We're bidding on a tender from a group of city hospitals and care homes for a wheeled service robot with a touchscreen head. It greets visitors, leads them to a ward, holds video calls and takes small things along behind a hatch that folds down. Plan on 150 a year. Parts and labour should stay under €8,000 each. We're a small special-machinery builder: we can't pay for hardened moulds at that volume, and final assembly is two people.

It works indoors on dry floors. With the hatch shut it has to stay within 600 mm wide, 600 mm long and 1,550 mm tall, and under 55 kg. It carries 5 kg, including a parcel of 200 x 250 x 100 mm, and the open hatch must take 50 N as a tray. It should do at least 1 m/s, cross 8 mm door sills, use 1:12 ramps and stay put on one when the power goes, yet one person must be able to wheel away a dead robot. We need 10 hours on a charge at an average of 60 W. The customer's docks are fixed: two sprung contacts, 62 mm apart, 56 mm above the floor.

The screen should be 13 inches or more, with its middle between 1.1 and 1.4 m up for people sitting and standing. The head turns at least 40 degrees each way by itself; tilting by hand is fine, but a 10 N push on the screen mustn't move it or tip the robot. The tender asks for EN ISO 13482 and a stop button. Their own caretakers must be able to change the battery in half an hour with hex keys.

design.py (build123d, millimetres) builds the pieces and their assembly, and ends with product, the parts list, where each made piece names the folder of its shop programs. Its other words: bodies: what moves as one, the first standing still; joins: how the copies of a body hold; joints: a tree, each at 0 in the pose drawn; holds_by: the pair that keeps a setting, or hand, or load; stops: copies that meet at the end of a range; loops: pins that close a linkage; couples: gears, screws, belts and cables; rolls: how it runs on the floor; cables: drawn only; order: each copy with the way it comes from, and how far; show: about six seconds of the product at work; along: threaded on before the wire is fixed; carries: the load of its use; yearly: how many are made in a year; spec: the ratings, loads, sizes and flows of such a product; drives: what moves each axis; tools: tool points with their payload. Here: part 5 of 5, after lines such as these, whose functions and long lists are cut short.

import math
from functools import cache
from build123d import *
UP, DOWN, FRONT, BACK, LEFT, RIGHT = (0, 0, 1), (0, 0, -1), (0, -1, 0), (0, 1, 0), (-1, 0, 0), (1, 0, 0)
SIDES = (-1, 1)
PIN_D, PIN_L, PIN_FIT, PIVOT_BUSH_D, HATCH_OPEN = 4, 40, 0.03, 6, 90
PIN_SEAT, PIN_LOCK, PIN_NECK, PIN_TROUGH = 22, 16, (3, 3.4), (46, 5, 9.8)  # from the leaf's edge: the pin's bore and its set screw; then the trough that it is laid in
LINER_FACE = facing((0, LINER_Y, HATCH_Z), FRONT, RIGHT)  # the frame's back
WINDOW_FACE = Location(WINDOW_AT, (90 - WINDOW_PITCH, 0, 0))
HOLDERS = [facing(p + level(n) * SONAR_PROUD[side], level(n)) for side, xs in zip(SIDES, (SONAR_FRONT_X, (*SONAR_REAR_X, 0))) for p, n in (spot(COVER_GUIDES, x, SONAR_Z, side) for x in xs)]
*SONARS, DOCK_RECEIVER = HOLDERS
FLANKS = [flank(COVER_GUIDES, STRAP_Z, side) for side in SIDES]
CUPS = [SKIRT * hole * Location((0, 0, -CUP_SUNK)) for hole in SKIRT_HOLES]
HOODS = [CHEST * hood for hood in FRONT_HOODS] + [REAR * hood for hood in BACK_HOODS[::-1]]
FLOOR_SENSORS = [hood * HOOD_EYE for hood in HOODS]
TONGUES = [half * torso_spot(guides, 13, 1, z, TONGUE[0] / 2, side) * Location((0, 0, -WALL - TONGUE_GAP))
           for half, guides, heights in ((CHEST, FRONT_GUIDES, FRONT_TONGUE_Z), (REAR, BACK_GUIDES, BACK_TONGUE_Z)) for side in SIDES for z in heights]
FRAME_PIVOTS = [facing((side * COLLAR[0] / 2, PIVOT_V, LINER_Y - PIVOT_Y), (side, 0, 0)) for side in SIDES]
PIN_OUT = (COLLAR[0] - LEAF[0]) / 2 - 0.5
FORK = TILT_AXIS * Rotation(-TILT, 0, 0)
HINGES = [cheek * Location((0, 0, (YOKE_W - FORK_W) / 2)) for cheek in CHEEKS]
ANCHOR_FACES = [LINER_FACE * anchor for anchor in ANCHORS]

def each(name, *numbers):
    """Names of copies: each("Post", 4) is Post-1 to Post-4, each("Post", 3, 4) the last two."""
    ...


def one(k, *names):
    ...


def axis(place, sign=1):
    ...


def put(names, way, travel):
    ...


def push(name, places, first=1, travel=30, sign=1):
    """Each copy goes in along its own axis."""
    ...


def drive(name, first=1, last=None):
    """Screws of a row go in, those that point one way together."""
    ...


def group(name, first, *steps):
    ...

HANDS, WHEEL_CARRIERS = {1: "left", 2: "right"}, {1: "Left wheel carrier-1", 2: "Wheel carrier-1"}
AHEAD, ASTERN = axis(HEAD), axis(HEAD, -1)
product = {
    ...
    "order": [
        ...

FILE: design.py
        group("shoulders", "Shoulder plate-1", put(one(2, "Back standoff") + one(4, "Back standoff"), FRONT, 14), put(each("Board standoff", 9, 12), BACK, 12),
              put(each("Clinch nut M5", 4), DOWN, 5), put("Torso grommet-3", UP, 10), put(each("Speaker", 2), FRONT, 20), *drive("Speaker screw"), put("Chest board-1", FRONT, 25), *drive("Board screw", 9, 12),
              put("@neck plate", UP, 20), put("@pan bearings", UP, 20), *drive("Housing screw"), put(["Pan servo-1", "Servo horn-1"], UP, 20), *drive("Servo screw"),
              put("Pan gear-1", DOWN, 90), *drive("Gear screw"), put("Pinion-1", DOWN, 90), *drive("Pinion screw"),
              put("Yoke-1", UP, 10), *drive("Yoke screw"), put("Neck sleeve-1", UP, 40), put("@fork", axis(FORK), 45),
              *[put(one(k, "Hinge housing", "Hinge shaft"), axis(HINGES[k - 1]), 30) for k in HANDS], *drive("Hinge screw")),
        put("@shoulders", UP, 100), *drive("Column screw", 5, 8),
        group("leaf", "Hatch leaf-1", put(each("Magnet", 3) + each("Leaf insert", 2), BACK, 10),
              *[put(one(k, "Stay foot", "Stay rod", "Stay tube", "Stay anchor"), BACK, 20) for k in HANDS], *drive("Foot screw")),
        group("hatch", "Hatch frame-1", *push("Pivot bush", [LINER_FACE * pivot for pivot in FRAME_PIVOTS], 1, 15, -1), put("@leaf", BACK, 30),
              *[{"put": [f"Pivot pin-{k}"], "path": [[-side * (PIN_OUT + PIN_SEAT + 3), 0, 0], [0, 30, 0]]} for k, side in enumerate(SIDES, 1)], put(each("Leaf set screw", 2), BACK, 10)),
        group("liner", "Liner-1", put(each("Strike plate", 2), FRONT, 10), *drive("Strike screw"), put("Hatch seal-1", FRONT, 10), put("Hatch switch-1", UP, 30)),
        *[group(f"hood {k}", f"Sensor hood-{k}", *push("Floor sensor", FLOOR_SENSORS[k - 1:k], k)) for k in range(1, 5)],
        group("chest", "Torso front-1", put([f"@boss {k}" for k in range(1, 5)], BACK, 130), put(each("Grille", 2) + ["Diffuser-1"], FRONT, 10), put("@hatch", FRONT, 150),
              put("@liner", BACK, 150), *drive("Liner screw"), *push("Anchor spacer", ANCHOR_FACES, travel=12), put(each("Stay plate", 2), BACK, 130), *drive("Stile screw"),
              *drive("Anchor screw"), *push("Seam tongue", TONGUES[:6], 1, 10, -1), *[put(f"@hood {k}", axis(HOODS[k - 1]), 20) for k in (1, 2)]),
        put("@chest", FRONT, 170), *drive("Chest screw"),
        group("back", "Torso back-1", put([f"@boss {k}" for k in range(5, 9)], FRONT, 120), put("Antenna-1", FRONT, 120), put(one(1, "Stop button", "Power button", "Reset button", "Release button"), BACK, 45),
              put(["Stop button nut-1", *each("Power button nut", 3)], FRONT, 45), *push("Seam tongue", TONGUES[6:], 7, 10, -1), *[put(f"@hood {k}", axis(HOODS[k - 1]), 20) for k in (3, 4)]),
        put("@back", BACK, 130), *drive("Back screw"), put("Rear door-1", BACK, 10), *drive("Door screw"),
        put("Head carrier-1", AHEAD, 20), *drive("Stem screw"),
        put("Display-1", AHEAD, 30), *drive("Carrier screw", 1, 4), put("Head camera-1", AHEAD, 20), *drive("Pod screw"), put(each("Head spacer", 4), ASTERN, 10),
        group("bezel", "Head bezel-1", put("Display gasket-1", ASTERN, 25), put("Pod window-1", ASTERN, 25), put([f"@boss {k}" for k in range(9, 13)], ASTERN, 25)),
        put("@bezel", AHEAD, 30), *drive("Carrier screw", 5, 8), put("Head back-1", ASTERN, 45), *drive("Head screw"),
        # Battery and base shells go on last, and come off first, with the torso in place.
        put("Battery-1", BACK, 400),
        group("gate", "Tray gate-1", put(each("Clinch nut M4", 3, 4), DOWN, 5), put(each("Clinch nut M4", 5, 8), FRONT, 5), put("Battery pad-2", FRONT, 10),
              put("Wheel driver-1", BACK, 30), *drive("Driver screw")),
        put("@gate", BACK, 110), *drive("Tray screw", 3, 4), *drive("Shelf screw", 3, 4),
        *[group(f"strap {k}", f"Cover strap-{k}", *push("Insert", FLANKS[k - 1:k], 16 + k, 10)) for k in HANDS],
        group("front cover", "Front cover-1", *push("Sonar holder", SONARS[:2]), *push("Sonar", SONARS[:2]), put("Camera window-1", axis(WINDOW_FACE), 30),
              *[put(f"@strap {k}", axis(FLANKS[k - 1], -1), 15) for k in HANDS]),
        group("rear cover", "Rear cover-1", *push("Sonar holder", HOLDERS[2:], 3), *push("Sonar", SONARS[2:], 3), *push("Dock receiver", [DOCK_RECEIVER])),
        put("@front cover", FRONT, 280), put("@rear cover", BACK, 300), *drive("Cover screw"),
        group("front skirt", "Front skirt-1", *push("Screw cup", CUPS[:2], 1, 20, -1)), put("@front skirt", FRONT, 270),
        group("rear skirt", "Rear skirt-1", *push("Screw cup", CUPS[2:], 3, 20, -1)), put("@rear skirt", BACK, 300), *drive("Skirt screw"),
    ],
    "show": [
        {"light": True, "move": {"roll": 500}, "seconds": 1.6},
        {"move": {"head pan": 40}, "seconds": 0.9},
        {"move": {"head pan": -25, "head tilt": -16}, "seconds": 1.3},
        {"move": {"head pan": 0, "head tilt": 0, "hatch": HATCH_OPEN}, "seconds": 1.3},
        {"move": {"hatch": HATCH_OPEN}, "seconds": 0.4},
        {"move": {"hatch": 0}, "seconds": 1},
    ],
    "spec": {"size": [543, 484, 1400], "grams": 45000, "volts": 25.6, "watts": 60, "run_hours": 10,
             "loads": [{"joint": "hatch", "newtons": 50}, {"on": "Display-1", "newtons": 10, "way": BACK}]},
}
